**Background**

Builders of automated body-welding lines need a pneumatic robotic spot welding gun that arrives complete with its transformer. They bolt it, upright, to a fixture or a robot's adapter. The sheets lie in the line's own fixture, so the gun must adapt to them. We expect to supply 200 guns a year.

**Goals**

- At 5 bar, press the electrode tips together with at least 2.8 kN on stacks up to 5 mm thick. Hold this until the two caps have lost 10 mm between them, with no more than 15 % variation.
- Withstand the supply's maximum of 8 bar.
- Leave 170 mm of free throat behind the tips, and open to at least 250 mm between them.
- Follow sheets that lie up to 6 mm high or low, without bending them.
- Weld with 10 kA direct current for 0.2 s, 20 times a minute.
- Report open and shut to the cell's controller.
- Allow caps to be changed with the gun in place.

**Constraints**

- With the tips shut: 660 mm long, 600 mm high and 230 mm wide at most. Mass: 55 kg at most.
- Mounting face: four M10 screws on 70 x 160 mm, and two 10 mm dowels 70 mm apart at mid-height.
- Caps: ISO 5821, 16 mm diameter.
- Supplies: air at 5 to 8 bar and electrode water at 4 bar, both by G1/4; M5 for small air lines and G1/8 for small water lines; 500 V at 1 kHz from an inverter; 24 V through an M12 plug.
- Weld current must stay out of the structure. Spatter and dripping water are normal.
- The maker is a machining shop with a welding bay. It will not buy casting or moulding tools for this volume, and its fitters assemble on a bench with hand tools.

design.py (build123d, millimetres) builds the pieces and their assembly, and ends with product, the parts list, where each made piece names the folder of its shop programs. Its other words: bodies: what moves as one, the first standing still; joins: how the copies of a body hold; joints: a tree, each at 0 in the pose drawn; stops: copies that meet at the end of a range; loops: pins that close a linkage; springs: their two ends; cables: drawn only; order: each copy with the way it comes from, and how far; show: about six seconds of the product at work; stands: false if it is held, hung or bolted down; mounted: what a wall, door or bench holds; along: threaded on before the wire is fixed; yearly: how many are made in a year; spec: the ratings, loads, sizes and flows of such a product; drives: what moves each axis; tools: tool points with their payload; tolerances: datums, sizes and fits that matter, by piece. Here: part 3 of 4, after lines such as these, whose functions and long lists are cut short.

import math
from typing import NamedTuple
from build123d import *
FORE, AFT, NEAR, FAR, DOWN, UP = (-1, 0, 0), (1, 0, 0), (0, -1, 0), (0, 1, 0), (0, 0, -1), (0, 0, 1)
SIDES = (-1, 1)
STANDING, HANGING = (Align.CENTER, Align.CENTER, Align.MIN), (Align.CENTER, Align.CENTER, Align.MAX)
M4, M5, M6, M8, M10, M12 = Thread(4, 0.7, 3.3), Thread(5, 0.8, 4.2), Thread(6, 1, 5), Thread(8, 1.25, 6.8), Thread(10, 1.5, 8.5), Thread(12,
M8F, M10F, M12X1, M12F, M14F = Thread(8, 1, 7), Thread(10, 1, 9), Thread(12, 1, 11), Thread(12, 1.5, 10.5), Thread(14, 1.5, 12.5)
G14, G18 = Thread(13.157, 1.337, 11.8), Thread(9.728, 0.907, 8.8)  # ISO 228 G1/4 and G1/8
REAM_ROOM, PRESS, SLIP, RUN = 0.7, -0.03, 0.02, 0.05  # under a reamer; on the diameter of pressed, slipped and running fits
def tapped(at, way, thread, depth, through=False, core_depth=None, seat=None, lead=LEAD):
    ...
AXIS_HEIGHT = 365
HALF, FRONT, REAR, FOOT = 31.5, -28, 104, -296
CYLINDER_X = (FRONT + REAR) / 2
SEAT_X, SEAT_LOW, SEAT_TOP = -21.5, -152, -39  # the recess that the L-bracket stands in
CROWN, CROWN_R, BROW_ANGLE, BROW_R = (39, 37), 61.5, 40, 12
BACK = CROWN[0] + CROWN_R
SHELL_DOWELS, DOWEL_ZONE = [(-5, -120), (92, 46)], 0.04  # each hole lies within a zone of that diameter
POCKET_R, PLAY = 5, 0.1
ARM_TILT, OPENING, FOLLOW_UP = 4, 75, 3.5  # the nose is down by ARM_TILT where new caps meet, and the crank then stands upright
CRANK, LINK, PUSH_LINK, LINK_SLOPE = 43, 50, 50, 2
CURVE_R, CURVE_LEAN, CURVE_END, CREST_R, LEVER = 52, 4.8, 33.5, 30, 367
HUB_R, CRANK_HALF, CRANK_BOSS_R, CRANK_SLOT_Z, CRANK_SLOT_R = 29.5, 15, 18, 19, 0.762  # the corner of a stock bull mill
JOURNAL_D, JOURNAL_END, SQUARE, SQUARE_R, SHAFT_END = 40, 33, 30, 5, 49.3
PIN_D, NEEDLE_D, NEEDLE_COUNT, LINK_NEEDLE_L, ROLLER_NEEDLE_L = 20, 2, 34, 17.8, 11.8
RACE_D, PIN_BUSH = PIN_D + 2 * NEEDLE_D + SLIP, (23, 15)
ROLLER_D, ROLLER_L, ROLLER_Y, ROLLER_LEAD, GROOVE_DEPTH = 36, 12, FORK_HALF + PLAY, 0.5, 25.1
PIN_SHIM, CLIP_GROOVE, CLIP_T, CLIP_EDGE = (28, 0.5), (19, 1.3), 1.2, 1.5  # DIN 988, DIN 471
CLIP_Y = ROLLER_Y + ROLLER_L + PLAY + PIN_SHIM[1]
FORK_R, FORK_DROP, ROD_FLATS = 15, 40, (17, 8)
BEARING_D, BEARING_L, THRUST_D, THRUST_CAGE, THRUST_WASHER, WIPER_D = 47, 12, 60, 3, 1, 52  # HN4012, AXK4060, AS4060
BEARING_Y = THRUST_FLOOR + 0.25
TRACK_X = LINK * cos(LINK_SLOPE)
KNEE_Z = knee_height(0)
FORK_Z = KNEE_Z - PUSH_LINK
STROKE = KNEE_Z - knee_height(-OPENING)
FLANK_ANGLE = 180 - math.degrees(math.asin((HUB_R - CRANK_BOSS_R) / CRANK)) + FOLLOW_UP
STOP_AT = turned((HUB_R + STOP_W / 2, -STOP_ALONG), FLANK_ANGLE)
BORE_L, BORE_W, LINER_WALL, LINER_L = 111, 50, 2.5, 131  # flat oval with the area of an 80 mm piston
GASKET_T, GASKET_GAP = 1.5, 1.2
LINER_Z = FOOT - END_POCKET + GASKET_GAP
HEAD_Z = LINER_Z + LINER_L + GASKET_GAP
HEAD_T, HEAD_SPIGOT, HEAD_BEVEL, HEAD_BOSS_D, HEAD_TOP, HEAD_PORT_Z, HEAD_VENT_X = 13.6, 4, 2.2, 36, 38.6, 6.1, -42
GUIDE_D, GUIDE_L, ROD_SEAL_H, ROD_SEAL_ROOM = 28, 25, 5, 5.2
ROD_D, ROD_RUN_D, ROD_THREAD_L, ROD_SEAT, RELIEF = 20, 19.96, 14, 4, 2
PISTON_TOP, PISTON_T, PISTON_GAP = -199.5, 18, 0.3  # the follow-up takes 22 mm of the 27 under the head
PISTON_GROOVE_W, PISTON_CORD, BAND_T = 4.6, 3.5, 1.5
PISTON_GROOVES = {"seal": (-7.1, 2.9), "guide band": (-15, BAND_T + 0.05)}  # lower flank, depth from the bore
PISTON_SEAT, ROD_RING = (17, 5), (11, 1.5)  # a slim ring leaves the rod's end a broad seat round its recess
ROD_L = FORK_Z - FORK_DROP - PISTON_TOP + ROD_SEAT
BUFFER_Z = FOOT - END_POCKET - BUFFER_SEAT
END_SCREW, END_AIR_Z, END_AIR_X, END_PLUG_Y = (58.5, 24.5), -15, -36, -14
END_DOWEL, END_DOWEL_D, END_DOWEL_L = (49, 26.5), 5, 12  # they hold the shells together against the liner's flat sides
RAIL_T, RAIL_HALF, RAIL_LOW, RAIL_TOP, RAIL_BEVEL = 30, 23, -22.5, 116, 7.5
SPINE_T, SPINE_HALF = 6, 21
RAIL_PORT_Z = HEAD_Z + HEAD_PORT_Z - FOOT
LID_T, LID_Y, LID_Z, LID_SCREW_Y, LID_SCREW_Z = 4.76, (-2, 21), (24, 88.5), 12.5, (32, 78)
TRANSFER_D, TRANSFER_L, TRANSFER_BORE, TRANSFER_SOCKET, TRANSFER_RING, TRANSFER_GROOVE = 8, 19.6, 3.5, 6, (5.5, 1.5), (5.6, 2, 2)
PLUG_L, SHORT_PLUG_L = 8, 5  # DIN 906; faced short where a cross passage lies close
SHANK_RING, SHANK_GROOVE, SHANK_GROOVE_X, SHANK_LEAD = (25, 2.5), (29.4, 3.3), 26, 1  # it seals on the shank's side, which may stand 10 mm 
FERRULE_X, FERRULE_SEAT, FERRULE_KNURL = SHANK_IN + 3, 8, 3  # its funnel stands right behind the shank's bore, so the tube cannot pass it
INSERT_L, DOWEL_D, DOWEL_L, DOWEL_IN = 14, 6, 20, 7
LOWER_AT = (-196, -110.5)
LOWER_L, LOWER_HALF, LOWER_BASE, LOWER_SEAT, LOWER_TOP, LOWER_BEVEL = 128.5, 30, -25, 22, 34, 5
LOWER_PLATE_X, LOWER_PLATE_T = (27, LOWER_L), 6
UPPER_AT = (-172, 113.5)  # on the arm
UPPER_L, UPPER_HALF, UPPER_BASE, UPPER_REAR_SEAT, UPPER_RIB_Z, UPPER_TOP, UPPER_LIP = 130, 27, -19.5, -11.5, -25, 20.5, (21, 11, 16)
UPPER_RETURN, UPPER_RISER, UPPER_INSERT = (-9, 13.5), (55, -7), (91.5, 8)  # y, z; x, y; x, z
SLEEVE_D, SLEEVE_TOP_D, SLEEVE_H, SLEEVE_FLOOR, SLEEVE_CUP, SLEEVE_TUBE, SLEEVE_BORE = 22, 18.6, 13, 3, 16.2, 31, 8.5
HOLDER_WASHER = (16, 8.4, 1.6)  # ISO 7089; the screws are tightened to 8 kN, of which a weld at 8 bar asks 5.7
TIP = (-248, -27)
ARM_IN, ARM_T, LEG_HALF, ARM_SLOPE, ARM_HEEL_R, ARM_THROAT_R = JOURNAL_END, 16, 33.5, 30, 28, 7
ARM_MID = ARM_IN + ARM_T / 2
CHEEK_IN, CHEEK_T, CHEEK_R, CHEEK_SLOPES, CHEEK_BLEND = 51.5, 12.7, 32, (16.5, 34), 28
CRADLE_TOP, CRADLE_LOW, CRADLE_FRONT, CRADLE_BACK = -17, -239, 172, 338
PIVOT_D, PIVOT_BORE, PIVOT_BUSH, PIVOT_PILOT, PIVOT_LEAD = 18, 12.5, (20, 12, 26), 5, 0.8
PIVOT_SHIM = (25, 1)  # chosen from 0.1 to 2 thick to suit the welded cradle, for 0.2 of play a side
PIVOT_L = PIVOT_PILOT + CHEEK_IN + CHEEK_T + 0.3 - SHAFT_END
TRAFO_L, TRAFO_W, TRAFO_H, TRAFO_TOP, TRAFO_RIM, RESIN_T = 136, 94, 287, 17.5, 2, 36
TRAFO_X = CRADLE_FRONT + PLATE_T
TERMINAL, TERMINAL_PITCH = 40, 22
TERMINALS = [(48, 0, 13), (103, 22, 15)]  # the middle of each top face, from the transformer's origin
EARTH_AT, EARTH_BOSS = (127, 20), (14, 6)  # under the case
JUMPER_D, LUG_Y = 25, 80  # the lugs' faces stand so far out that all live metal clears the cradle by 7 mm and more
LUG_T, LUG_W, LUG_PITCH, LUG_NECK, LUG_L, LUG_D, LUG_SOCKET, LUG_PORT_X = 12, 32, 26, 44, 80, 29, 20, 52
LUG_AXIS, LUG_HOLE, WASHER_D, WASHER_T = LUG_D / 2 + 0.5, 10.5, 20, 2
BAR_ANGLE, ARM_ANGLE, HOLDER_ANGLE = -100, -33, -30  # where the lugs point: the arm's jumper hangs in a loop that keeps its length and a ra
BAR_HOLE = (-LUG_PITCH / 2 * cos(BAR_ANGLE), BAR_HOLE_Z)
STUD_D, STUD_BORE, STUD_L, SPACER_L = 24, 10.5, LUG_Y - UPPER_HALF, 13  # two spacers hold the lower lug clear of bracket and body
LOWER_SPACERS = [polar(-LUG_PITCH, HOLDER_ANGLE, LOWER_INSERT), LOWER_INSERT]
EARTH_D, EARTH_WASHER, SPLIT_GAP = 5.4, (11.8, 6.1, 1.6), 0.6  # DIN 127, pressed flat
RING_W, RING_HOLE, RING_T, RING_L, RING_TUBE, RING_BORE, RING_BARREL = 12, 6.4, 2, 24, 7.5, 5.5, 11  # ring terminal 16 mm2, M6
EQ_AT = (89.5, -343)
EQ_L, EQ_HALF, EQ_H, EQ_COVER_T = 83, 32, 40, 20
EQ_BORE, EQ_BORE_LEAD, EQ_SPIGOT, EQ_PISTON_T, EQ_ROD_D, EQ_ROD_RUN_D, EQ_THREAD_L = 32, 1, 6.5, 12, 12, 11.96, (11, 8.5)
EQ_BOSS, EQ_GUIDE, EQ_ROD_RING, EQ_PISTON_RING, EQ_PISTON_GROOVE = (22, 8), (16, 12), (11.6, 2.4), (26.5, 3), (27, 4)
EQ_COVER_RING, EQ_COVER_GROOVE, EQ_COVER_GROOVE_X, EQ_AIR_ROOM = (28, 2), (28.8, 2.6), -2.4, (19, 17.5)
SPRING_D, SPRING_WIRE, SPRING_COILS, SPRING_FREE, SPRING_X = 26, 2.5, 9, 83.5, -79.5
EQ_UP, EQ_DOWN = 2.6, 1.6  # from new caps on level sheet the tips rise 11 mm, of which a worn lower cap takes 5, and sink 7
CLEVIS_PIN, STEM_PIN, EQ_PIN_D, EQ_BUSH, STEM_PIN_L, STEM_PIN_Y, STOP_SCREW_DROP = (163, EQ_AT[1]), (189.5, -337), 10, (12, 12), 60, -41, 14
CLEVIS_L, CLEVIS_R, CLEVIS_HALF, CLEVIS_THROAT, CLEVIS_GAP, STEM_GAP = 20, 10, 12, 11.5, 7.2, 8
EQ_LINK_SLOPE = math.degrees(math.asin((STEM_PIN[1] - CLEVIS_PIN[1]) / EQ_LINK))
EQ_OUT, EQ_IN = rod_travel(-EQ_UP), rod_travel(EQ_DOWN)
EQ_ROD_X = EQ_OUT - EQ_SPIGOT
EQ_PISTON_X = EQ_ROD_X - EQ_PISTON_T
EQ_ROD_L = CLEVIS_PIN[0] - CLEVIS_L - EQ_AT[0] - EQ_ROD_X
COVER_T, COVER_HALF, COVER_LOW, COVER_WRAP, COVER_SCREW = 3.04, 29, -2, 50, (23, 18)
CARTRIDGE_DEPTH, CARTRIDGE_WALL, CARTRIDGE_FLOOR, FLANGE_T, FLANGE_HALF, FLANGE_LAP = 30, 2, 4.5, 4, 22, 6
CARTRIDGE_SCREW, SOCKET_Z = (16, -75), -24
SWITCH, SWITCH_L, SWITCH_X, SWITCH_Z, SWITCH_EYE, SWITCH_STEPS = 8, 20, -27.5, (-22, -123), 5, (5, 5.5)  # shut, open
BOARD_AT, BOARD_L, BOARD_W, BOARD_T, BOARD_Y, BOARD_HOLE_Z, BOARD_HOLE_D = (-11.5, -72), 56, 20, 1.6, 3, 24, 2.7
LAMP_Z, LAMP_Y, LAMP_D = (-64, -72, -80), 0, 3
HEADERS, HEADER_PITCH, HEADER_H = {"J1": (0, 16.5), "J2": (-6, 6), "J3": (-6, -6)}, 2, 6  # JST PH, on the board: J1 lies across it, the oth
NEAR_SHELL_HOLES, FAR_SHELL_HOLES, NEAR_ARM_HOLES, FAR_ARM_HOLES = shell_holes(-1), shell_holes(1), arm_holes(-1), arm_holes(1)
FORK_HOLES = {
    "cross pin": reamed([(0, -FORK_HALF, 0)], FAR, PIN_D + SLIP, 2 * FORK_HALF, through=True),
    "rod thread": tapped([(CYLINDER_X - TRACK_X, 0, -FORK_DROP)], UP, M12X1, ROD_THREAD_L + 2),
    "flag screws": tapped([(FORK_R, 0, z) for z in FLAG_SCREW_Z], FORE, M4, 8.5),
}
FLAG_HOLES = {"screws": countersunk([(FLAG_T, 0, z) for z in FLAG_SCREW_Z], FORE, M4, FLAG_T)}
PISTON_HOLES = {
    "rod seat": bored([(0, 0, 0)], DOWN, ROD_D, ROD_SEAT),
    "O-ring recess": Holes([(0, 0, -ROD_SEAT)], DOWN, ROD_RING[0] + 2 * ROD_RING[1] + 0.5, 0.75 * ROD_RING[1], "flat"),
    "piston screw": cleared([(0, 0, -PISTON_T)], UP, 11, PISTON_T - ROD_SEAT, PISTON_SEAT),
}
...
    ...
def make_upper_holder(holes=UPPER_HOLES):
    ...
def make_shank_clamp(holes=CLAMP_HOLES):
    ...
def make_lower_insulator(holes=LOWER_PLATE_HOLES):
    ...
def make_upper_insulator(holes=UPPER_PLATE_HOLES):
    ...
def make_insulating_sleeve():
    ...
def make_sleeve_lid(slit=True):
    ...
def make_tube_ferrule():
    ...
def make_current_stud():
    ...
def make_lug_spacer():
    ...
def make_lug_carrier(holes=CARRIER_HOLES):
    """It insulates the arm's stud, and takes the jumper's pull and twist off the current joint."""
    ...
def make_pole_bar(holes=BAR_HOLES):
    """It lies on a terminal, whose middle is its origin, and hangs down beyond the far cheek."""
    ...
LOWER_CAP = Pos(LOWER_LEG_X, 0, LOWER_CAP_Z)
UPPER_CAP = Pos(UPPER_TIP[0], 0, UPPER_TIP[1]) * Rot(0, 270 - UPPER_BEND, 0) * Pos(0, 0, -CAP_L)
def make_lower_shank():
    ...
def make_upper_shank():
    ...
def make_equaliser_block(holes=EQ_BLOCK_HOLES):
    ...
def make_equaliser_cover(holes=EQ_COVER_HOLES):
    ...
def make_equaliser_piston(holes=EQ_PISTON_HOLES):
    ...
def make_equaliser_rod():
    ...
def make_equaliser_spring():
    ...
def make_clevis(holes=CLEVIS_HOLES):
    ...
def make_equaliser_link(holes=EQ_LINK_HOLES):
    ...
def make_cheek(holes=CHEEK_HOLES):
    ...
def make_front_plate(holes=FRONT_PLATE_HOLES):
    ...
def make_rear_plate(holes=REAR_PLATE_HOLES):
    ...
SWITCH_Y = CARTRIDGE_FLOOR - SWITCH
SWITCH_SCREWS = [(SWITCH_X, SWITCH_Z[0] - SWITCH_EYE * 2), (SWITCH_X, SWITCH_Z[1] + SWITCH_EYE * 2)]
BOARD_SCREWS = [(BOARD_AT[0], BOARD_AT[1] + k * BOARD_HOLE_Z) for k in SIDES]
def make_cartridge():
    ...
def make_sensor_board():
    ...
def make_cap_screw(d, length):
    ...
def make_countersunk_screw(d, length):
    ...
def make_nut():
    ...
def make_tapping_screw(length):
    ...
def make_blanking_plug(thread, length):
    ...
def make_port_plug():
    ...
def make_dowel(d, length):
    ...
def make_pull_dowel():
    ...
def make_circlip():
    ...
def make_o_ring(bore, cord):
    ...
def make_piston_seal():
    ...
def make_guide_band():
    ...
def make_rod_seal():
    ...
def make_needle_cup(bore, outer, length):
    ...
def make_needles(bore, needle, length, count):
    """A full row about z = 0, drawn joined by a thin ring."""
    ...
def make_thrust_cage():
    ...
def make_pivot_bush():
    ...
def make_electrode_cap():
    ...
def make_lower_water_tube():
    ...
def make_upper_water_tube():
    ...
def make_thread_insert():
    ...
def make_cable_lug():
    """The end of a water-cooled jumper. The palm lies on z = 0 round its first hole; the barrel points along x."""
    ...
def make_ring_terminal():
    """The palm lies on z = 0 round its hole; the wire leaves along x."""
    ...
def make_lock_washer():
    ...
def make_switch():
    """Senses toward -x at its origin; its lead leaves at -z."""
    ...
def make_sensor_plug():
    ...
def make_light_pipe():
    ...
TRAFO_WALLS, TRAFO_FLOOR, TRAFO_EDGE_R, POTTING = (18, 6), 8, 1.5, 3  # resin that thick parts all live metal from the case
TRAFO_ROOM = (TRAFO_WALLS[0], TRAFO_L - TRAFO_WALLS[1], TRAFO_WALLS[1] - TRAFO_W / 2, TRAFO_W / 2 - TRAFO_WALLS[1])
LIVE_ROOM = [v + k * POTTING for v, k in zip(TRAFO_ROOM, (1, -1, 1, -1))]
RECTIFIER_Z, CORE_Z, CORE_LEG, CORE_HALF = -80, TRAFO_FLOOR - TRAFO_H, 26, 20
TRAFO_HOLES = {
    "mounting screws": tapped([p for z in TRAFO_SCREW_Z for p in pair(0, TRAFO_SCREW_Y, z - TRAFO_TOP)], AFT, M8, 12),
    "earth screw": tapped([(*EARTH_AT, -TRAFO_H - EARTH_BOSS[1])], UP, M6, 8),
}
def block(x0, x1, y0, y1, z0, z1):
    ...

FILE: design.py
def pole_blank(k):
    """The front pole stands on the rectifier; the rear one is the winding's centre tap, whose lead is left out."""
    (x, y, top), half = TERMINALS[k], TERMINAL / 2
    return block(x - half, x + half, y - half, y + half, k * POTTING - RESIN_T, top)


def pole_holes(k):
    x, y, top = TERMINALS[k]
    return {"bar screws": tapped([(x + i, y + j, top) for i, j, _ in TERMINAL_SCREWS], DOWN, M6, 10, lead=0.7),
            "water port G1/8": tapped([(x, y - TERMINAL / 2, top / 2)], FAR, G18, 8, core_depth=TERMINAL / 2)}


def make_pole(k):
    with BuildPart() as part:
        add(pole_blank(k))
        drill(pole_holes(k))
    return part.part


def resin_blank():
    return block(TRAFO_RIM, TRAFO_L - TRAFO_RIM, TRAFO_RIM - TRAFO_W / 2, TRAFO_W / 2 - TRAFO_RIM, -RESIN_T, 0)


def make_transformer_case():
    with BuildPart() as part:
        add(block(0, TRAFO_L, -TRAFO_W / 2, TRAFO_W / 2, -TRAFO_H, 0))
        fillet(part.edges().filter_by(Axis.Z), TRAFO_RIM)
        fillet(rim(part, Axis.Z, -1), TRAFO_EDGE_R)
        with Locations((*EARTH_AT, -TRAFO_H)):
            Cylinder(EARTH_BOSS[0] / 2, EARTH_BOSS[1], align=HANGING)
        add([resin_blank(), block(*TRAFO_ROOM, CORE_Z, 0)], mode=Mode.SUBTRACT)
        drill(TRAFO_HOLES)
    return part.part


def make_transformer_resin():
    with BuildPart() as part:
        add([resin_blank(), block(*TRAFO_ROOM, RECTIFIER_Z, 0)])
        add([pole_blank(0), pole_blank(1), make_rectifier()], mode=Mode.SUBTRACT)
    return part.part


def make_rectifier():
    x0, x1, y0, y1 = LIVE_ROOM
    low = RECTIFIER_Z + POTTING
    with BuildPart() as part:  # disc diodes between two water-cooled plates
        add([block(x0, x1, y0, y1, z, z + 14) for z in (low, -RESIN_T - 14)])
        with Locations(*[(x0 + (x1 - x0) * k / 4, 0, low) for k in (1, 3)]):
            Cylinder(24, -RESIN_T - low, align=STANDING)
    return part.part


def make_transformer_core():
    x0, x1 = TRAFO_ROOM[:2]
    with BuildPart() as part:  # a wound cut core
        with BuildSketch(Plane.XZ):
            add(panel(x0, x1, CORE_Z, RECTIFIER_Z, 20))
            add(panel(x0 + CORE_LEG, x1 - CORE_LEG, CORE_Z + CORE_LEG, RECTIFIER_Z - CORE_LEG), mode=Mode.SUBTRACT)
        extrude(amount=CORE_HALF, both=True)
    return part.part


def make_transformer_winding():
    x0, x1, y0, y1 = *TRAFO_ROOM[:2], *LIVE_ROOM[2:]
    with BuildPart() as part:  # primary and secondary discs in the core's window
        with BuildSketch(Plane.YZ.offset(x0 + CORE_LEG)):
            add(panel(y0, y1, CORE_Z + CORE_LEG, RECTIFIER_Z - CORE_LEG, 12))
        extrude(amount=x1 - x0 - 2 * CORE_LEG)
    return part.part


def make_primary_plug():
    with BuildPart() as part:  # 500 V supply, earth and the thermal switch's two leads
        add(spun((0, 0), (0, -4), (12, -4), (12, -12), (14, -12), (14, -3), (17, -3), (17, 0)))
        with Locations((0, 0, -4)), PolarLocations(7, 5):
            Cylinder(1.8, 7, align=HANGING)
    return part.part


# ---------------------------------------------------------------- places
def at(point, y=0):
    return Pos(point[0], y, point[1])


def across(y, way):
    """The place of a round piece that starts at y and runs along way * y."""
    return facing((0, y, 0), (0, -way, 0))


ALONG_X = Rot(0, 90, 0)
GUN = Pos(0, 0, AXIS_HEIGHT)
ARM = GUN * Rot(0, -ARM_TILT, 0)
CRANK_PIN, KNEE, FORK = GUN * Pos(0, 0, CRANK), GUN * Pos(TRACK_X, 0, KNEE_Z), GUN * Pos(TRACK_X, 0, FORK_Z)
CYLINDER = GUN * Pos(CYLINDER_X, 0, 0)
HEAD, PISTON, END = CYLINDER * Pos(0, 0, HEAD_Z), CYLINDER * Pos(0, 0, PISTON_TOP), CYLINDER * Pos(0, 0, FOOT)
RAIL, BRACKET, CARTRIDGE = GUN * Pos(FRONT, 0, FOOT), GUN * Pos(SEAT_X, 0, SEAT_LOW), GUN * Pos(BACK, 0, 0)
LOWER, UPPER, EQ = GUN * at(LOWER_AT), ARM * at(UPPER_AT), GUN * at(EQ_AT)
EQ_LINK_AT = GUN * at(CLEVIS_PIN) * Rot(0, -EQ_LINK_SLOPE, 0)
FRONT_PLATE, TRAFO = GUN * Pos(CRADLE_FRONT, 0, 0), GUN * Pos(TRAFO_X, 0, TRAFO_TOP)
PIN_ENDS = [pin * across(0, side) for pin in (KNEE, FORK) for side in SIDES]
ROLLERS = [end * Pos(0, 0, ROLLER_Y) for end in PIN_ENDS]
FLAG = FORK * Pos(FORK_R, 0, 0)
SLEEVES = [LOWER * m for m in mouths(LOWER_HOLES["sleeve holes"])] + [UPPER * m for name in ("front sleeve holes", "rear sleeve holes") for m in mouths(UPPER_HOLES[name])]

TRANSFERS = [RAIL * Pos(x + 0.2, 0, z) * ALONG_X for x, z in ((-TRANSFER_SOCKET, RAIL_PORT_Z), (-TRANSFER_SOCKET - SPINE_T, END_AIR_Z))]
BARS = [TRAFO * Pos(*top) for top in TERMINALS]
STUD, SPACERS = UPPER * at(UPPER_INSERT, UPPER_HALF), [LOWER * at(p, LOWER_HALF) for p in LOWER_SPACERS]
LUG_SEATS = [*((bar * at(BAR_HOLE, LUG_Y), BAR_ANGLE) for bar in BARS), (STUD * Pos(0, STUD_L, 0), ARM_ANGLE), (SPACERS[0] * Pos(0, SPACER_L, 0), HOLDER_ANGLE)]
LUGS = [seat * Rot(0, -angle, 0) * Rot(-90, 0, 0) for seat, angle in LUG_SEATS]
LUG_WASHERS = [lug * Pos(x, 0, LUG_T) for lug in LUGS for x in (0, LUG_PITCH)]
EARTHS = [BARS[1] * Plane(BAR_HOLES["earth screw"].at[0], DOWN, NEAR).location, TRAFO * Plane(TRAFO_HOLES["earth screw"].at[0], FAR, DOWN).location]
SWITCHES = [CARTRIDGE * Pos(SWITCH_X, SWITCH_Y + SWITCH / 2, z) * Rot(turn, 0, 0) for z, turn in zip(SWITCH_Z, (0, 180))]
BOARD = CARTRIDGE * at(BOARD_AT, BOARD_Y) * Rot(90, 0, 0)

if __name__ == "__main__":
    screws = {size: make_cap_screw(*size) for size in [(4, 12), (5, 8), (5, 12), (5, 25), (6, 10), (6, 12), (6, 16), (6, 35), (6, 40), (6, 45), (8, 16), (8, 25), (8, 30), (8, 40), (8, 45), (8, 55), (8, 65), (8, 70), (10, 25), (10, 30), (10, 35), (10, 40), (10, 80), (12, 40)]}
    sunk = {size: make_countersunk_screw(*size) for size in [(4, 10), (5, 12), (6, 16), (10, 35)]}
    cheek, gasket, roller, hub_cap, clamp, cap = make_cheek(), make_liner_gasket(), make_roller(), make_hub_cap(), make_shank_clamp(), make_electrode_cap()
    sleeve, lid, transfer, switch, lug = make_insulating_sleeve(), make_sleeve_lid(), make_transfer_tube(), make_switch(), make_cable_lug()
    shaft_cup, shaft_needles, thrust_cage = make_needle_cup(JOURNAL_D, BEARING_D, BEARING_L), make_needles(JOURNAL_D, (BEARING_D - JOURNAL_D) / 2 - 1, BEARING_L - 2.4, 52), make_thrust_cage()
    roller_needles, link_needles = (make_needles(PIN_D, NEEDLE_D, length, NEEDLE_COUNT) for length in (ROLLER_NEEDLE_L, LINK_NEEDLE_L))
    cross_pin, circlip, bar, spacer, nut, ring_terminal = make_cross_pin(), make_circlip(), make_pole_bar(), make_lug_spacer(), make_nut(), make_ring_terminal()
    small_plug, large_plug, insert = make_blanking_plug(M8F, PLUG_L), make_blanking_plug(M10F, SHORT_PLUG_L), make_thread_insert()
    assembly = Compound(children=[
        FRONT_PLATE * make_front_plate(),  # Front plate-1
        *[GUN * Pos(0, y, 0) * cheek for y in (-CHEEK_IN - CHEEK_T, CHEEK_IN)],  # Cheek
        GUN * Pos(CRADLE_BACK, 0, 0) * make_rear_plate(),  # Rear plate-1
        *[GUN * across(side * CHEEK_IN, -side) * make_pivot_bush() for side in SIDES],  # Pivot bush
        TRAFO * make_transformer_case(),  # Transformer case-1
        TRAFO * make_transformer_resin(),  # Transformer resin-1
        TRAFO * make_transformer_core(),  # Transformer core-1
        TRAFO * make_transformer_winding(),  # Transformer winding-1
        TRAFO * make_rectifier(),  # Transformer rectifier-1
        TRAFO * make_pole(0),  # Front pole-1
        TRAFO * make_pole(1),  # Rear pole-1
        TRAFO * Pos(TRAFO_L - 35, 22, -TRAFO_H) * make_primary_plug(),  # Primary plug-1
        *[FRONT_PLATE * m * screws[8, 16] for m in mouths(FRONT_PLATE_HOLES["transformer screws"])],  # Transformer screw
        GUN * at(STEM_PIN) * across(STEM_PIN_Y, 1) * make_dowel(EQ_PIN_D, STEM_PIN_L),  # Leg pin-1
        *[FRONT_PLATE * m * screws[6, 45] for m in mouths(FRONT_PLATE_HOLES["stop screw, near prong"])],  # Link stop screw
        GUN * make_near_shell(),  # Near shell-1
        GUN * make_far_shell(),  # Far shell-1
        *[GUN * at(p) * across(-10, 1) * make_dowel(6, 20) for p in SHELL_DOWELS],  # Shell dowel
        *[GUN * m * screws[6, 40] for name in ("shell screws", "crown screw") for m in mouths(FAR_SHELL_HOLES[name])],  # Shell screw
        *[GUN * across(side * BEARING_Y, side) * shaft_cup for side in SIDES],  # Shaft bearing cup
        *[ARM * across(side * (BEARING_Y + BEARING_L / 2), side) * shaft_needles for side in SIDES],  # Shaft bearing needles
        *[ARM * across(side * CRANK_HALF, side) * thrust_cage for side in SIDES],  # Thrust bearing cage
        *[GUN * across(side * (CRANK_HALF + THRUST_CAGE), side) * ring(THRUST_D, JOURNAL_D + 0.2, THRUST_WASHER) for side in SIDES],  # Thrust washer
        *[GUN * across(side * HALF, side) * ring(WIPER_D, JOURNAL_D, ARM_IN - HALF) for side in SIDES],  # Shaft wiper
        GUN * make_support_plate(),  # Support plate-1
        *[GUN * m * screws[6, 16] for h in (NEAR_SHELL_HOLES, FAR_SHELL_HOLES) for m in mouths(h["support plate screw"])],  # Support plate screw
        GUN * at(STOP_AT) * Rot(0, -FLANK_ANGLE - 90, 0) * make_stop_plate(),  # Stop plate-1
        GUN * at(CROWN) * make_rear_cover(),  # Rear cover-1
        *[GUN * m * screws[6, 12] for h in (NEAR_SHELL_HOLES, FAR_SHELL_HOLES) for m in mouths(h["cover screw"], -COVER_T)],  # Cover screw
        GUN * make_crank_shaft(),  # Crank shaft-1
        CRANK_PIN * across(-CRANK_HALF, 1) * make_dowel(PIN_D, 2 * CRANK_HALF),  # Crank pin-1
        KNEE * Rot(0, LINK_SLOPE, 0) * make_link(),  # Link-1
        *[pin * across(0, 1) * link_needles for pin in (CRANK_PIN, KNEE)],  # Link needles
        FORK * across(-PIN_BUSH[1] / 2, 1) * ring(PIN_BUSH[0], PIN_D + RUN, PIN_BUSH[1], 0.3),  # Toggle bush-1
        FORK * make_push_link(),  # Push link-1
        FORK * make_fork(),  # Fork-1
        FLAG * make_switch_flag(),  # Switch flag-1
        *[FLAG * m * sunk[4, 10] for m in mouths(FLAG_HOLES["screws"])],  # Flag screw
        *[pin * across(0, 1) * cross_pin for pin in (KNEE, FORK)],  # Cross pin
        *[place * roller for place in ROLLERS],  # Roller
        *[place * Pos(0, 0, ROLLER_L / 2) * roller_needles for place in ROLLERS],  # Roller bearing needles
        *[end * Pos(0, 0, CLIP_Y - PIN_SHIM[1]) * ring(PIN_SHIM[0], PIN_D + PLAY, PIN_SHIM[1]) for end in PIN_ENDS],  # Roller shim
        *[end * Pos(0, 0, CLIP_Y + CLIP_GROOVE[1] - CLIP_T) * circlip for end in PIN_ENDS],  # Roller circlip
        PISTON * Pos(0, 0, -ROD_SEAT) * make_piston_rod(),  # Piston rod-1
        PISTON * make_piston(),  # Piston-1
        PISTON * Pos(0, 0, PISTON_GROOVES["seal"][0] + PISTON_GROOVE_W / 2) * make_piston_seal(),  # Piston seal-1
        PISTON * Pos(0, 0, PISTON_GROOVES["guide band"][0] + 0.1) * make_guide_band(),  # Guide band-1
        PISTON * Pos(0, 0, -ROD_SEAT - 0.375 * ROD_RING[1]) * make_o_ring(*ROD_RING),  # Rod O-ring-1
        *[PISTON * m * screws[10, 25] for m in mouths(PISTON_HOLES["piston screw"])],  # Piston screw
        HEAD * make_cylinder_head(),  # Cylinder head-1
        HEAD * Pos(0, 0, HEAD_TOP - GUIDE_L) * ring(GUIDE_D, ROD_D, GUIDE_L, 0.5),  # Rod guide-1
        HEAD * Pos(0, 0, HEAD_TOP - GUIDE_L) * Rot(180, 0, 0) * make_rod_seal(),  # Rod seal-1
        CYLINDER * Pos(0, 0, LINER_Z) * make_liner(),  # Liner-1
        *[CYLINDER * Pos(0, 0, z - (GASKET_T + GASKET_GAP) / 2) * gasket for z in (HEAD_Z, LINER_Z)],  # Liner gasket
        END * make_end_plate(),  # End plate-1
        CYLINDER * Pos(0, 0, BUFFER_Z) * make_buffer(),  # Buffer-1
        *[CYLINDER * Pos(0, 0, BUFFER_Z) * m * screws[4, 12] for m in mouths(BUFFER_HOLES["screws"])],  # Buffer screw
        *[END * m * make_dowel(END_DOWEL_D, END_DOWEL_L) for m in mouths(END_HOLES["dowels"], END_DOWEL_L / 2)],  # End plate dowel
        *[END * m * screws[6, 35] for m in mouths(END_HOLES["end plate screws"])],  # End plate screw
        *[END * m * ring(16, 12.2, 1.5) for m in mouths(END_HOLES["spare closing port"])],  # Sealing ring
        *[END * m * make_port_plug() for m in mouths(END_HOLES["spare closing port"], -1.5)],  # Port plug
        RAIL * make_air_rail(),  # Air rail-1
        RAIL * Pos(-RAIL_T, 0, 0) * make_rail_cover(),  # Rail cover-1
        *[RAIL * m * screws[6, 35] for m in mouths(RAIL_HOLES["rail screws"])],  # Rail screw
        *[RAIL * m * make_blanking_plug(M5, SHORT_PLUG_L) for m in mouths(RAIL_HOLES["tapping points"])],  # Tapping plug
        *[RAIL * m * large_plug for name in ("gallery from the top", "gallery from the foot") for m in mouths(RAIL_HOLES[name])],  # Gallery plug
        *[place * transfer for place in TRANSFERS],  # Transfer tube
        *[place * Pos(0, 0, z) * make_o_ring(*TRANSFER_RING) for place in TRANSFERS for z in (3, TRANSFER_L - 3)],  # Transfer O-ring
        CARTRIDGE * make_cartridge(),  # Cartridge-1
        *[GUN * m * screws[5, 12] for m in mouths(FAR_SHELL_HOLES["cartridge screw"], -FLANGE_T)],  # Cartridge screw
        BOARD * make_sensor_board(),  # Sensor board-1
        *[CARTRIDGE * facing((x, BOARD_Y - BOARD_T, z), FAR) * make_tapping_screw(6.5) for x, z in BOARD_SCREWS],  # Board screw
        *[place * switch for place in SWITCHES],  # Inductive switch
        *[CARTRIDGE * facing((x, SWITCH_Y, z), FAR) * make_tapping_screw(13) for x, z in SWITCH_SCREWS],  # Switch screw
        CARTRIDGE * facing((FLANGE_T, 0, SOCKET_Z), FORE) * make_sensor_plug(),  # Sensor plug-1
        *[CARTRIDGE * facing((FLANGE_T, LAMP_Y, z), FORE) * make_light_pipe() for z in LAMP_Z],  # Light pipe
        EQ * make_equaliser_block(),  # Equaliser block-1
        *[EQ * m * screws[8, 45] for m in mouths(EQ_BLOCK_HOLES["block screws"])],  # Equaliser screw
        EQ * make_equaliser_cover(),  # Equaliser cover-1
        *[EQ * m * screws[5, 25] for m in mouths(EQ_COVER_HOLES["cover screws"])],  # Equaliser cover screw
        EQ * Pos(EQ_COVER_GROOVE_X - EQ_COVER_GROOVE[1] / 2, 0, 0) * ALONG_X * make_o_ring(*EQ_COVER_RING),  # Cover O-ring-1
        EQ * Pos(EQ_COVER_T + EQ_BOSS[1] - EQ_GUIDE[1], 0, 0) * ALONG_X * ring(EQ_GUIDE[0], EQ_ROD_D, EQ_GUIDE[1], 0.4),  # Equaliser guide-1
        EQ * Pos(EQ_COVER_T + EQ_BOSS[1] - EQ_GUIDE[1] - 0.55 * EQ_ROD_RING[1], 0, 0) * ALONG_X * make_o_ring(*EQ_ROD_RING),  # Equaliser rod seal-1
        EQ * Pos(EQ_PISTON_X, 0, 0) * ALONG_X * make_equaliser_piston(),  # Equaliser piston-1
        EQ * Pos(EQ_PISTON_X + EQ_PISTON_T / 2, 0, 0) * ALONG_X * make_o_ring(*EQ_PISTON_RING),  # Equaliser piston seal-1
        EQ * Pos(EQ_ROD_X, 0, 0) * ALONG_X * make_equaliser_rod(),  # Equaliser rod-1
        EQ * Pos(SPRING_X, 0, 0) * ALONG_X * make_equaliser_spring(),  # Equaliser spring-1
        GUN * at(CLEVIS_PIN) * make_clevis(),  # Clevis-1
        GUN * at(CLEVIS_PIN) * across(-CLEVIS_HALF, 1) * make_dowel(EQ_PIN_D, 2 * CLEVIS_HALF),  # Clevis pin-1
        EQ_LINK_AT * make_equaliser_link(),  # Equaliser link-1
        *[GUN * at(p) * across(-EQ_BUSH[1] / 2, 1) * ring(EQ_BUSH[0], EQ_PIN_D + RUN, EQ_BUSH[1], 0.3) for p in (CLEVIS_PIN, STEM_PIN)],  # Equaliser link bush
        BRACKET * make_bracket(),  # Bracket-1
        *[BRACKET * m * screws[10, 40] for m in mouths(BRACKET_HOLES["bracket screws"])],  # Bracket screw
        *[BRACKET * m * make_pull_dowel() for m in mouths(BRACKET_HOLES["bracket dowels"], 29)],  # Bracket dowel
        LOWER * Pos(0, 0, LOWER_BASE - LOWER_PLATE_T) * make_lower_insulator(),  # Lower insulator-1
        LOWER * make_lower_holder(),  # Lower holder-1
        LOWER * make_lower_shank(),  # Lower shank-1
        LOWER * make_lower_water_tube(),  # Lower water tube-1
        ARM * make_near_arm_plate(),  # Near arm plate-1
        ARM * make_far_arm_plate(),  # Far arm plate-1
        *[ARM * Pos(0, side * ARM_MID, 0) * hub_cap for side in SIDES],  # Hub cap
        *[ARM * Pos(0, side * ARM_MID, 0) * m * screws[10, 35] for side in SIDES for m in mouths(HUB_CAP_HOLES["hub screws"])],  # Hub screw
        *[ARM * across(side * (SHAFT_END - PIVOT_PILOT), side) * make_pivot_sleeve() for side in SIDES],  # Pivot sleeve
        *[ARM * across(side * SHAFT_END, side) * ring(PIVOT_SHIM[0], PIVOT_D + PLAY, PIVOT_SHIM[1]) for side in SIDES],  # Pivot shim
        *[ARM * across(side * (SHAFT_END - PIVOT_PILOT + PIVOT_L), side) * screws[12, 40] for side in SIDES],  # Pivot screw
        UPPER * Pos(0, 0, UPPER_TOP) * make_upper_insulator(),  # Upper insulator-1
        UPPER * make_upper_holder(),  # Upper holder-1
        UPPER * make_upper_shank(),  # Upper shank-1
        UPPER * make_upper_water_tube(),  # Upper water tube-1
        *[UPPER * m * large_plug for name in ("return downcomer", "feed downcomer") for m in mouths(UPPER_HOLES[name])],  # Tower plug
        *[LOWER * m * small_plug for name in ("return gallery", "return riser") for m in mouths(LOWER_HOLES[name])],  # Water plug
        *[UPPER * m * small_plug for name in ("return gallery", "return riser", "feed cross passage") for m in mouths(UPPER_HOLES[name])],  # Water plug
        *[LOWER * m * insert for name in ("near thread insert", "far thread inserts") for m in mouths(LOWER_HOLES[name])],  # Thread insert
        *[UPPER * m * insert for m in mouths(UPPER_HOLES["thread insert"])],  # Thread insert
        *[place * m * make_dowel(DOWEL_D, DOWEL_L) for place, h in ((LOWER, LOWER_HOLES["dowel"]), (UPPER, UPPER_HOLES["dowels"])) for m in mouths(h, DOWEL_IN)],  # Insulating dowel
        *[place * sleeve for place in SLEEVES],  # Insulating sleeve
        *[place * Pos(0, 0, SLEEVE_FLOOR) * ring(*HOLDER_WASHER) for place in SLEEVES],  # Holder washer
        *[place * Pos(0, 0, SLEEVE_FLOOR + HOLDER_WASHER[2]) * screws[8, 70] for place in SLEEVES[:4]],  # Lower holder screw
        *[place * Pos(0, 0, SLEEVE_FLOOR + HOLDER_WASHER[2]) * screws[8, 65] for place in SLEEVES[4:6]],  # Upper front screw
        *[place * Pos(0, 0, SLEEVE_FLOOR + HOLDER_WASHER[2]) * screws[8, 55] for place in SLEEVES[6:]],  # Upper rear screw
        *[place * Pos(0, 0, SLEEVE_H) * lid for place in SLEEVES],  # Sleeve lid
        *[place * Pos(FERRULE_X, 0, 0) * ALONG_X * make_tube_ferrule() for place in (LOWER, UPPER)],  # Tube ferrule
        *[place * Pos(SHANK_GROOVE_X + SHANK_GROOVE[1] / 2, 0, 0) * ALONG_X * make_o_ring(*SHANK_RING) for place in (LOWER, UPPER)],  # Shank O-ring
        *[place * clamp for place in (LOWER, UPPER * Rot(180, 0, 0))],  # Shank clamp
        *[LOWER * m * screws[8, 40] for m in mouths(LOWER_HOLES["clamp screws"])],  # Lower clamp screw
        *[UPPER * m * screws[8, 30] for m in mouths(UPPER_HOLES["clamp screws"])],  # Upper clamp screw
        *[place * cap for place in (LOWER * LOWER_CAP, UPPER * UPPER_CAP)],  # Electrode cap
        *[place * bar for place in BARS],  # Pole bar
        *[place * m * sunk[6, 16] for place in BARS for m in mouths(BAR_HOLES["terminal screws"])],  # Bar screw
        STUD * across(0, 1) * make_current_stud(),  # Current stud-1
        *[place * across(0, 1) * spacer for place in SPACERS],  # Lug spacer
        LUGS[2] * make_lug_carrier(),  # Lug carrier-1
        *[LUGS[2] * m * ring(*HOLDER_WASHER) for m in mouths(CARRIER_HOLES["carrier screw"])],  # Carrier washer
        *[LUGS[2] * m * screws[8, 25] for m in mouths(CARRIER_HOLES["carrier screw"], -HOLDER_WASHER[2])],  # Carrier screw
        *[place * lug for place in LUGS],  # Cable lug
        *[place * ring(WASHER_D, LUG_HOLE, WASHER_T) for place in LUG_WASHERS],  # Lug washer
        *[place * m * sunk[10, 35] for place in BARS for m in mouths(BAR_HOLES["lug screws"])],  # Pole screw
        *[place * Pos(0, 0, WASHER_T) * nut for place in LUG_WASHERS[:4]],  # Pole nut
        LUG_WASHERS[4] * Pos(0, 0, WASHER_T) * screws[10, 80],  # Stud screw-1
        *[place * Pos(0, 0, WASHER_T) * screws[10, 40] for place in LUG_WASHERS[6:]],  # Spacer screw
        LUG_WASHERS[5] * Pos(0, 0, WASHER_T) * screws[10, 30],  # Lug screw-1
        *[place * ring_terminal for place in EARTHS],  # Earth terminal
        *[place * Pos(0, 0, RING_T) * make_lock_washer() for place in EARTHS],  # Earth washer
        *[place * Pos(0, 0, RING_T + EARTH_WASHER[2]) * screws[6, 10] for place in EARTHS],  # Earth screw
        *[RAIL * m * sunk[5, 12] for m in mouths(RAIL_HOLES["cover screws"], -LID_T)],  # Rail cover screw
        *[UPPER * m * screws[5, 8] for m in mouths(UPPER_HOLES["pick-up screw"])],  # Pick-up screw
    ])


# ---------------------------------------------------------------- product
def copies(name, *numbers):
    return [f"{name}-{n}" for n in numbers]


def each(name, count):
    return copies(name, *range(1, count + 1))


def firsts(*names):
    return [f"{name}-1" for name in names]


def point(place, x=0, y=0, z=0):
    return [round(v, 3) for v in (place * Pos(x, y, z)).position]


def heading(place, way):
    return [round(v, 4) for v in (place * Pos(*way)).position - place.position]


def made(name, material, finish, **more):
    return {name: {"folder": name.lower().replace(" ", "_"), "material": material, "finish": finish, **more}}


def bought(name, material, finish, grams, **more):
    return {"bought": name, "material": material, "finish": finish, "grams": grams, **more}


def screw(size, finish="blackened steel"):
    return {"bought": f"ISO4762 {size}", "finish": finish}


def thread(male, t, start, end):
    return {"male": male, "d": t.d, "pitch": t.pitch, "from": list(start), "to": list(end)}


def threads_of(*groups):
    return [thread(False, h.thread, p, Vector(p) + Vector(h.way) * h.depth) for h in groups for p in h.at]


def plug(t, length, name, grams):
    return bought(f"{name}, hexagon socket, with thread sealant", "stainless steel 303", "stainless steel", grams, threads=[thread(True, t, (0, 0, 0), (0, 0, -length))])


def put(names, way=None, travel=40, **more):
    return {"put": [names] if isinstance(names, str) else names, **({"from": list(way), "travel": travel} if way else {}), **more}


def group(name, *steps):
    return {"group": name, "steps": list(steps)}


def both_sides(name, travel, *others):
    return [put([f"{n}-{k}" for n in (name, *others)], way, travel) for k, way in ((1, NEAR), (2, FAR))]


ARM_UP, ARM_DOWN, ARM_FORE, ARM_AFT = (heading(ARM, way) for way in (UP, DOWN, FORE, AFT))
HARD_ANODISED, BLACK, BRIGHT = "#85775f anodised aluminium", "#1d1d20 anodised aluminium", "aluminium"
TRANSFORMER = "medium-frequency welding transformer 500 V 1 kHz to 9 V DC, 40 kVA, water cooled, with rectifier and thermal switch"
SHAFT_BEARING = "full complement drawn cup needle bearing HN4012, 40 x 47 x 12"
THRUST_BEARING = "axial needle bearing AXK4060 with washer AS4060, 40 x 60 x 4"
COMPOSITE = "mild steel strip with sintered bronze and PTFE lining"
PISTON_AREA = (BORE_L - BORE_W) * BORE_W + math.pi * BORE_W ** 2 / 4
EQ_AREA = math.pi * (EQ_BORE ** 2 - EQ_ROD_D ** 2) / 4
RATED_MPA, PEAK_MPA = 0.5, 0.8
TIP_FORCE = round(PISTON_AREA * PEAK_MPA * LEVER / -TIP[0], -1)
JUMPER_END, EARTH_END = (LUG_L - LUG_SOCKET + 5, 0, LUG_AXIS), (RING_L - RING_BARREL / 2, 0, RING_TUBE / 2 + PLAY)
JUMPER_Y = LUG_Y + LUG_AXIS


def lead_end(body, place, end, way):
    return [body, point(place, *end), heading(place, (way, 0, 0))]


def needles(length, grams):
    return bought(f"row of {NEEDLE_COUNT} needle rollers DIN 5402 {NEEDLE_D} x {length}, in grease on a fitting sleeve", "bearing steel 100Cr6", "bright steel", grams)


def core(colour, start, way, header, x, y):
    """One core of a lead, from its start in the cartridge to its pin of a header on the board."""
    pin = point(BOARD, HEADERS[header][0] + x * HEADER_PITCH, HEADERS[header][1] + y * HEADER_PITCH, BOARD_T + HEADER_H)
    return {"d": 1, "finish": f"{colour} plastic", "through": [["gun", start, list(way)], ["gun", pin, FAR]]}


def water(place, feed, back):
    return {"of": "water", "bar": 4, "in": point(place, *feed), "out": point(place, *back), "bore": 1.2}  # the ring gap round the tube; 4 l/min take 2 bar


def air(port, room):
    return {"of": "air", "bar": 10 * PEAK_MPA, "in": port, "out": room, "bore": 3}


product = {
    "name": "Pneumatic spot welding gun with transformer",
    "yearly": 200,
    "pieces": {
        **made("Front plate", "aluminium 6061-T6", "#1c1c1b paint"),
        **made("Cheek", "aluminium 6061-T6", "#1c1c1b paint"),
        **made("Rear plate", "aluminium 6061-T6", "#1c1c1b paint"),
        **made("Near shell", "aluminium 7075-T6", HARD_ANODISED),
        **made("Far shell", "aluminium 7075-T6", HARD_ANODISED),
        **made("Rear cover", "aluminium 5052-H32", BLACK),
        **made("Support plate", "case-hardening steel 16MnCr5", "steel"),
        **made("Stop plate", "wear steel 450 HB", "steel"),
        **made("Crank shaft", "case-hardening steel 16MnCr5", "blackened steel"),
        **made("Link", "case-hardening steel 16MnCr5", "blackened steel"),
        **made("Push link", "alloy steel 42CrMo4", "blackened steel"),
        **made("Fork", "alloy steel 42CrMo4", "blackened steel", threads=threads_of(FORK_HOLES["rod thread"])),
        **made("Switch flag", "mild steel S235", "blackened steel"),
        **made("Cross pin", "bearing steel 100Cr6", "steel"),
        **made("Roller", "bearing steel 100Cr6", "steel"),
        **made("Piston rod", "steel C45", "chrome", threads=[thread(True, M12X1, (0, 0, ROD_L + RELIEF), (0, 0, ROD_L + ROD_THREAD_L))]),
        **made("Piston", "aluminium 6061-T6", BRIGHT),
        **made("Cylinder head", "aluminium 6061-T6", BRIGHT),
        **made("Liner", "aluminium 6063-T6", HARD_ANODISED),
        **made("Liner gasket", "rubber NBR", "black rubber"),
        **made("End plate", "aluminium 6061-T6", BRIGHT),
        **made("Buffer", "PA6", "#e8e2cc plastic"),
        **made("Air rail", "aluminium 6061-T6", BLACK),
        **made("Rail cover", "aluminium 6061-T6", BLACK),
        **made("Transfer tube", "brass C360", "brass"),
        **made("Cartridge", "PA12", "black plastic"),
        **made("Sensor board", "FR4", "green plastic"),
        **made("Equaliser block", "aluminium 6061-T6", BRIGHT),
        **made("Equaliser cover", "aluminium 6061-T6", BRIGHT),
        **made("Equaliser piston", "brass C360", "brass", threads=threads_of(EQ_PISTON_HOLES["rod thread"])),
        **made("Equaliser rod", "stainless steel 303", "stainless steel", threads=[thread(True, M8, (0, 0, -RELIEF), (0, 0, -EQ_THREAD_L[0])), thread(True, M8, (0, 0, EQ_ROD_L + RELIEF), (0, 0, EQ_ROD_L + EQ_THREAD_L[1]))]),

        **made("Equaliser spring", "spring steel", "steel"),
        **made("Clevis", "steel C45", "blackened steel", threads=threads_of(CLEVIS_HOLES["rod thread"])),
        **made("Equaliser link", "steel C45", "blackened steel"),
        **made("Bracket", "steel C45", "blackened steel"),  # the tip force bends its inner corner at every weld
        **made("Near arm plate", "aluminium 7075-T6", HARD_ANODISED),
        **made("Far arm plate", "aluminium 7075-T6", HARD_ANODISED),
        **made("Hub cap", "alloy steel 42CrMo4", "blackened steel"),  # from bar that is sold hardened and tempered, as are push link and fork
        **made("Pivot sleeve", "alloy steel 42CrMo4", "blackened steel"),
        **made("Lower holder", "copper CuCr1Zr", "copper"),  # holders and shanks carry the tip force, and are age-hardened
        **made("Upper holder", "copper CuCr1Zr", "copper"),
        **made("Lower shank", "copper CuCr1Zr", "copper"),
        **made("Upper shank", "copper CuCr1Zr", "copper"),
        **made("Current stud", "copper", "copper"),
        **made("Lug spacer", "copper", "copper"),
        **made("Pole bar", "copper", "copper"),
        **made("Lug carrier", "phenolic laminate", "#4a2618 plastic"),
        **made("Shank clamp", "stainless steel 303", "stainless steel"),
        **made("Tube ferrule", "brass C360", "brass"),
        **made("Lower insulator", "phenolic laminate", "#4a2618 plastic"),
        **made("Upper insulator", "phenolic laminate", "#b98548 plastic"),
        **made("Insulating sleeve", "G10 laminate", "#e8e2cc plastic"),  # glass laminate does not creep under the screw's washer
        **made("Sleeve lid", "acetal (POM)", "#a9adb2 plastic"),
        "Transformer case": bought(TRANSFORMER, "aluminium", "#dcdcda paint", 2700, threads=threads_of(*TRAFO_HOLES.values())),
        "Transformer resin": bought(TRANSFORMER, "epoxy resin", "#2a2320 plastic", 1500),
        "Transformer core": bought(TRANSFORMER, "electrical steel", "steel", 3900),
        "Transformer winding": bought(TRANSFORMER, "copper", "copper", 3900),
        "Transformer rectifier": bought(TRANSFORMER, "copper", "copper", 2400),
        "Front pole": bought(TRANSFORMER, "copper", "copper", 680, threads=threads_of(*pole_holes(0).values())),
        "Rear pole": bought(TRANSFORMER, "copper", "copper", 660, threads=threads_of(*pole_holes(1).values())),
        "Primary plug": bought(TRANSFORMER, "PBT", "black plastic", 50),
        "Electrode cap": bought("electrode cap ISO 5821, 16 x 22, CuCrZr", "copper", "copper", 24),
        "Lower water tube": bought("water tube PTFE 4 x 3, cut to 163 long", "PTFE", "white plastic", 3, flexible=True),
        "Upper water tube": bought("water tube PTFE 4 x 3, cut to 206 long", "PTFE", "white plastic", 3, flexible=True),
        "Cable lug": bought("cable lug of a water-cooled jumper 120 mm2, 4 kA continuous, hose 25, two holes M10, port G1/8", "copper", "copper", 310),
        "Earth terminal": bought("bare ring terminal 16 mm2, M6", "copper, tinned", "tin", 4.9),
        "Inductive switch": bought("inductive proximity switch 8 x 8 x 20, range 2 mm, PNP normally open, 10 to 30 V", "PBT", "#d9a520 plastic", 6),
        "Sensor plug": bought("panel plug M12, A-coded, 4 pins, 30 V 4 A", "brass", "nickel", 12),
        "Light pipe": bought("light pipe 3 x 5", "PC", "clear", 0.1),
        "Pivot bush": bought("flanged composite bush 18 x 20 x 12, flange 26", COMPOSITE, "tin-plated steel", 7),
        "Toggle bush": bought("wrapped composite bush 20 x 23 x 15", COMPOSITE, "tin-plated steel", 11.4),
        "Equaliser link bush": bought("wrapped composite bush 10 x 12 x 12", COMPOSITE, "tin-plated steel", 3),
        "Rod guide": bought("sintered bronze bush 20 x 28 x 25", "sintered bronze", "bronze", 50),
        "Equaliser guide": bought("sintered bronze bush 12 x 16 x 12", "sintered bronze", "bronze", 7),
        "Shaft bearing cup": bought(SHAFT_BEARING, "case-hardened sheet steel", "bright steel", 16),
        "Shaft bearing needles": bought(SHAFT_BEARING, "bearing steel 100Cr6", "bright steel", 20),
        "Roller bearing needles": needles(ROLLER_NEEDLE_L, 10),
        "Link needles": needles(LINK_NEEDLE_L, 15),
        "Roller shim": bought("shim ring 20 x 28 x 0.5, steel, DIN 988", "spring steel", "bright steel", 1.2),
        "Roller circlip": bought("shaft circlip DIN 471 20 x 1.2, groove 19 x 1.3", "spring steel", "blackened spring steel", 1.3),
        "Pivot shim": bought("shim ring 18 x 25 x 1, steel, DIN 988", "spring steel", "bright steel", 1.8),
        "Thrust bearing cage": bought(THRUST_BEARING, "bearing steel 100Cr6", "bright steel", 16),
        "Thrust washer": bought(THRUST_BEARING, "bearing steel 100Cr6", "bright steel", 12),
        "Shaft wiper": bought("felt wiper ring 40 x 52 x 1.5", "felt", "grey felt", 0.5),
        "Rod seal": bought("pneumatic rod seal 20 x 28 x 5, U-cup, NBR", "rubber NBR", "black rubber", 1.5),
        "Piston seal": bought("O-ring 82 x 3.5, NBR", "rubber NBR", "black rubber", 3),
        "Guide band": bought("PTFE guide tape 4.4 x 1.5, 272 long", "PTFE", "#6b4a2b plastic", 5, flexible=True),
        "Rod O-ring": {"bought": "ORING 11x1.5", "material": "rubber NBR"},
        "Transfer O-ring": {"bought": "ORING 5.5x1.5", "material": "rubber NBR"},
        "Cover O-ring": {"bought": "ORING 28x2", "material": "rubber NBR"},
        "Equaliser rod seal": {"bought": "ORING 11.6x2.4", "material": "rubber NBR"},
        "Equaliser piston seal": {"bought": "ORING 26.5x3", "material": "rubber NBR"},
        "Shank O-ring": {"bought": "ORING 25x2.5", "material": "rubber EPDM"},
        "Sealing ring": bought("flat sealing ring DIN 7603 12 x 16 x 1.5, copper", "copper", "copper", 1.1),
        "Port plug": bought("screw plug DIN908 M12x1.5, steel, hexagon socket 6", "mild steel S235", "zinc steel", 14, threads=[thread(True, M12F, (0, 0, 0), (0, 0, -12))]),
        "Tapping plug": plug(M5, SHORT_PLUG_L, "blanking screw ISO 4026 M5 x 5", 0.6),
        "Water plug": plug(M8F, PLUG_L, "blanking plug DIN 906 M8x1 x 8", 2.6),
        "Gallery plug": plug(M10F, SHORT_PLUG_L, "blanking plug DIN 906 M10x1, faced to 5 long", 2.5),
        "Tower plug": plug(M10F, SHORT_PLUG_L, "blanking plug DIN 906 M10x1, faced to 5 long", 2.5),
        "Thread insert": bought("thread insert M10, outside M14x1.5 x 14, stainless", "stainless steel 303", "stainless steel", 8,
                                threads=[thread(True, M14F, (0, 0, 0), (0, 0, -INSERT_L)), thread(False, M10, (0, 0, 0), (0, 0, -INSERT_L))]),
        "Insulating dowel": bought("ground zirconia dowel pin 6 m6 x 20", "zirconia ceramic", "white plastic", 3.3),
        "Crank pin": bought("hardened dowel pin 20 h6 x 30, steel, as ISO 8734 but ground to h6", "bearing steel 100Cr6", "bright steel", 74),
        "Leg pin": {"bought": "ISO2338 10x60"},
        "Clevis pin": {"bought": "ISO2338 10x24"},
        "Shell dowel": {"bought": "ISO2338 6x20"},
        "End plate dowel": {"bought": "ISO2338 5x12"},
        "Bracket dowel": bought("pull dowel pin ISO 8735 8 m6 x 40, with an M5 thread in one end", "bearing steel 100Cr6", "bright steel", 14),
        "Holder washer": {"bought": "ISO7089 M8", "finish": "stainless steel"},
        "Carrier washer": {"bought": "ISO7089 M8", "finish": "stainless steel"},
        "Earth washer": bought("spring lock washer M6, DIN 127 B, 6.1 x 11.8 x 1.6", "spring steel", "zinc steel", 0.9),
        "Lug washer": {"bought": "ISO7089 M10"},
        "Board screw": {"bought": "TAPPING 2.2x6.5"},
        "Switch screw": {"bought": "TAPPING 2.2x13"},
        "Rail cover screw": {"bought": "ISO10642 M5x12", "finish": "blackened steel"},
        "Flag screw": {"bought": "ISO10642 M4x10", "finish": "blackened steel"},
        "Bar screw": {"bought": "ISO10642 M6x16", "finish": "stainless steel"},
        "Pole screw": {"bought": "ISO10642 M10x35", "finish": "stainless steel"},
        "Pole nut": {"bought": "ISO4032 M10", "finish": "stainless steel"},
        "Transformer screw": screw("M8x16"),
        "Link stop screw": screw("M6x45"),
        "Shell screw": screw("M6x40"),
        "Support plate screw": screw("M6x16"),
        "Cover screw": screw("M6x12"),
        "Piston screw": screw("M10x25"),
        "Buffer screw": screw("M4x12"),
        "End plate screw": screw("M6x35"),
        "Rail screw": screw("M6x35"),
        "Cartridge screw": screw("M5x12"),
        "Equaliser screw": screw("M8x45"),
        "Equaliser cover screw": screw("M5x25"),
        "Bracket screw": screw("M10x40"),
        "Hub screw": screw("M10x35"),
        "Pivot screw": screw("M12x40"),
        "Pick-up screw": screw("M5x8", "stainless steel"),
        "Lower holder screw": screw("M8x70", "stainless steel"),
        "Upper front screw": screw("M8x65", "stainless steel"),
        "Upper rear screw": screw("M8x55", "stainless steel"),
        "Lower clamp screw": screw("M8x40", "stainless steel"),
        "Upper clamp screw": screw("M8x30", "stainless steel"),
        "Carrier screw": screw("M8x25"),
        "Earth screw": screw("M6x10", "stainless steel"),
        "Lug screw": screw("M10x30", "stainless steel"),
        "Stud screw": screw("M10x80", "stainless steel"),
        "Spacer screw": screw("M10x40", "stainless steel"),
    },
    "bodies": {
        "cradle": firsts("Front plate"),
        "gun": [*firsts("Near shell", "Far shell", "Support plate", "Stop plate", "Rear cover", "Cylinder head", "Rod guide", "Rod seal", "Liner", "End plate", "Buffer", "Sealing ring", "Port plug", "Air rail", "Rail cover",
                        "Cartridge", "Cartridge screw", "Sensor board", "Sensor plug", "Equaliser block", "Equaliser cover", "Cover O-ring", "Equaliser guide", "Equaliser rod seal", "Equaliser spring", "Bracket",
                        "Lower insulator", "Lower holder", "Lower shank", "Lower water tube", "Insulating dowel", "Tube ferrule", "Shank O-ring", "Shank clamp", "Electrode cap"),
                *[c for name in ("Shell dowel", "Shaft bearing cup", "Thrust washer", "Shaft wiper", "Support plate screw", "Cover screw", "Liner gasket", "Buffer screw", "Rail cover screw", "Gallery plug", "Transfer tube", "Board screw",
                                 "Inductive switch", "Switch screw", "Bracket dowel", "Water plug", "Lower clamp screw") for c in each(name, 2)],
                *[c for name in ("End plate screw", "End plate dowel", "Rail screw", "Tapping plug", "Transfer O-ring", "Equaliser screw", "Equaliser cover screw", "Bracket screw", "Insulating sleeve", "Holder washer", "Lower holder screw", "Sleeve lid") for c in each(name, 4)],
                *each("Shell screw", 5), *each("Light pipe", 3), *each("Thread insert", 3), *each("Lug spacer", 2), *each("Spacer screw", 2), "Cable lug-4", *copies("Lug washer", 7, 8)],
        "arm": [*firsts("Crank shaft", "Crank pin", "Near arm plate", "Far arm plate", "Upper insulator", "Upper holder", "Upper shank", "Upper water tube", "Pick-up screw", "Current stud", "Stud screw", "Lug carrier", "Carrier washer", "Carrier screw", "Lug screw"),
                *[c for name in ("Shaft bearing needles", "Thrust bearing cage", "Hub cap", "Pivot sleeve", "Pivot shim", "Pivot screw", "Tower plug", "Upper clamp screw", "Upper front screw", "Upper rear screw") for c in each(name, 2)],
                *each("Hub screw", 4), *copies("Water plug", 3, 4, 5), *copies("Insulating dowel", 2, 3), *[c for name in ("Insulating sleeve", "Holder washer", "Sleeve lid") for c in copies(name, 5, 6, 7, 8)],
                "Thread insert-4", "Tube ferrule-2", "Shank O-ring-2", "Shank clamp-2", "Electrode cap-2", "Cable lug-3", *copies("Lug washer", 5, 6)],
        "piston": [*firsts("Piston", "Piston rod", "Piston seal", "Guide band", "Rod O-ring", "Piston screw", "Fork", "Switch flag"), *each("Flag screw", 2), "Cross pin-2",
                   *[c for name in ("Roller bearing needles", "Roller shim", "Roller circlip") for c in copies(name, 3, 4)]],
        "push link": [*firsts("Push link", "Toggle bush", "Cross pin"), *[c for name in ("Roller bearing needles", "Roller shim", "Roller circlip") for c in each(name, 2)]],
        "link": ["Link-1", *each("Link needles", 2)],
        **{f"roller {k}": [f"Roller-{k}"] for k in (1, 2, 3, 4)},
        "equaliser rod": firsts("Equaliser rod", "Equaliser piston", "Equaliser piston seal", "Clevis", "Clevis pin"),
        "equaliser link": ["Equaliser link-1", *each("Equaliser link bush", 2)],
    },
    "joins": [  # bushes are sold oversize and drawn at the size of their seats; those on pins are sized with a mandrel once they are in
        *[[plate, cheek, "weld"] for plate in firsts("Front plate", "Rear plate") for cheek in each("Cheek", 2)],  # TIG fillets on the inside, with a spacer bolted between the pivot holes
        *[[f"Pivot bush-{k}", f"Cheek-{k}", "press"] for k in (1, 2)],
        *[[f"{name}-{k}", shell_copy, "press"] for name in ("Shaft bearing cup", "Bracket dowel") for k, shell_copy in enumerate(firsts("Near shell", "Far shell"), 1)],
        *[[dowel, "Near shell-1", "press"] for dowel in each("Shell dowel", 2)],
        *[[dowel, "End plate-1", "press"] for dowel in each("End plate dowel", 4)],
        *[[f"Shaft wiper-{k}", shell_copy, "glue"] for k, shell_copy in enumerate(firsts("Near shell", "Far shell"), 1)],  # self-adhesive
        *[[f"Roller circlip-{k}", f"Cross pin-{(k + 1) // 2}", "snap"] for k in (1, 2, 3, 4)],
        *[[bush, "Equaliser link-1", "press"] for bush in each("Equaliser link bush", 2)],
        *[[f"Sleeve lid-{k}", f"Insulating sleeve-{k}", "snap"] for k in range(1, 9)],
        *[[pipe, "Cartridge-1", "glue"] for pipe in ["Sensor plug-1", *each("Light pipe", 3)]],
        ["Toggle bush-1", "Push link-1", "press"], ["Crank pin-1", "Crank shaft-1", "press"],
        ["Rod guide-1", "Cylinder head-1", "press"], ["Equaliser guide-1", "Equaliser cover-1", "press"],
        *[[f"Insulating dowel-{k}", "Upper holder-1", "glue"] for k in (2, 3)],  # retaining compound
        *[[a, b, "glue"] for a, b in (firsts("Piston rod", "Fork"), firsts("Piston screw", "Piston rod"), firsts("Equaliser rod", "Equaliser piston"), firsts("Equaliser rod", "Clevis"))],  # thread locker
        *[[copy, "Crank shaft-1", "glue"] for copy in each("Pivot screw", 2)],  # thread locker, as on all other screws but those of the current joints and shank clamps
        ["Leg pin-1", "Front plate-1", "press"], ["Clevis pin-1", "Clevis-1", "press"],
        *[join for k, which in enumerate(("Lower", "Upper"), 1) for join in (
            [f"Electrode cap-{k}", f"{which} shank-1", "press"],  # a self-holding taper that a cap wrench twists off
            [f"{which} shank-1", f"{which} holder-1", "clamp"],
            [f"Tube ferrule-{k}", f"{which} holder-1", "press"], [f"{which} water tube-1", f"Tube ferrule-{k}", "press"])],
    ],
    "joints": [
        {"name": "equaliser", "type": "hinge", "on": "cradle", "moves": "gun", "at": point(GUN), "axis": NEAR, "range": [-EQ_UP, EQ_DOWN]},
        {"name": "arm", "type": "hinge", "on": "gun", "moves": "arm", "at": point(GUN), "axis": FAR, "range": [0, OPENING]},  # as the caps wear it goes on by FOLLOW_UP, to the stop plate
        {"name": "piston", "type": "slide", "on": "gun", "moves": "piston", "at": point(PISTON), "axis": DOWN, "range": [0, STROKE]},  # and 22 mm higher in the follow-up
        {"name": "push link", "type": "hinge", "on": "piston", "moves": "push link", "at": point(FORK), "axis": FAR},
        {"name": "knee", "type": "hinge", "on": "push link", "moves": "link", "at": point(KNEE), "axis": FAR},
        *[{"name": f"roller {k}", "type": "hinge", "on": "push link" if k < 3 else "piston", "moves": f"roller {k}", "at": point(place, z=ROLLER_L / 2), "axis": FAR} for k, place in enumerate(ROLLERS, 1)],
        {"name": "equaliser rod", "type": "slide", "on": "gun", "moves": "equaliser rod", "at": point(EQ), "axis": FORE, "range": [EQ_OUT, EQ_IN]},
        {"name": "equaliser link", "type": "hinge", "on": "equaliser rod", "moves": "equaliser link", "at": point(EQ_LINK_AT), "axis": FAR},
    ],
    "loops": [
        {"between": ["link", "arm"], "at": point(CRANK_PIN), "axis": FAR},
        {"between": ["gun", "roller 1"], "type": "slot", "at": point(KNEE), "axis": FAR, "along": UP},  # the bend, which takes the toggle's dead centre away, lies within 0.2 of this line until the follow-up
        {"between": ["equaliser link", "cradle"], "at": point(GUN * at(STEM_PIN)), "axis": FAR},
    ],
    "stops": [
        {"joint": "arm", "at": 0, "between": each("Electrode cap", 2)},
        {"joint": "piston", "at": STROKE, "between": firsts("Piston", "Buffer")},
        {"joint": "equaliser rod", "at": EQ_OUT, "between": firsts("Equaliser piston", "Equaliser cover")},
        {"joint": "equaliser rod", "at": EQ_IN, "between": firsts("Equaliser piston", "Equaliser block")},
    ],
    "springs": [{"copy": "Equaliser spring-1", "from": ["gun", point(EQ, SPRING_X)], "to": ["equaliser rod", point(EQ, EQ_PISTON_X)]}],
    "drives": [  # air at 5 bar, 8 at most; the toggle turns the piston's force into 900 N m where the caps meet; air lowers the equaliser, and only its spring lifts it
        {"joint": "piston", "by": firsts("Liner", "Piston"), "rated": round(PISTON_AREA * RATED_MPA), "peak": round(PISTON_AREA * PEAK_MPA), "speed": 75, "brake": False},
        {"joint": "equaliser rod", "by": firsts("Equaliser block", "Equaliser piston"), "rated": round(EQ_AREA * RATED_MPA), "peak": round(EQ_AREA * PEAK_MPA), "speed": 60, "brake": False},
    ],
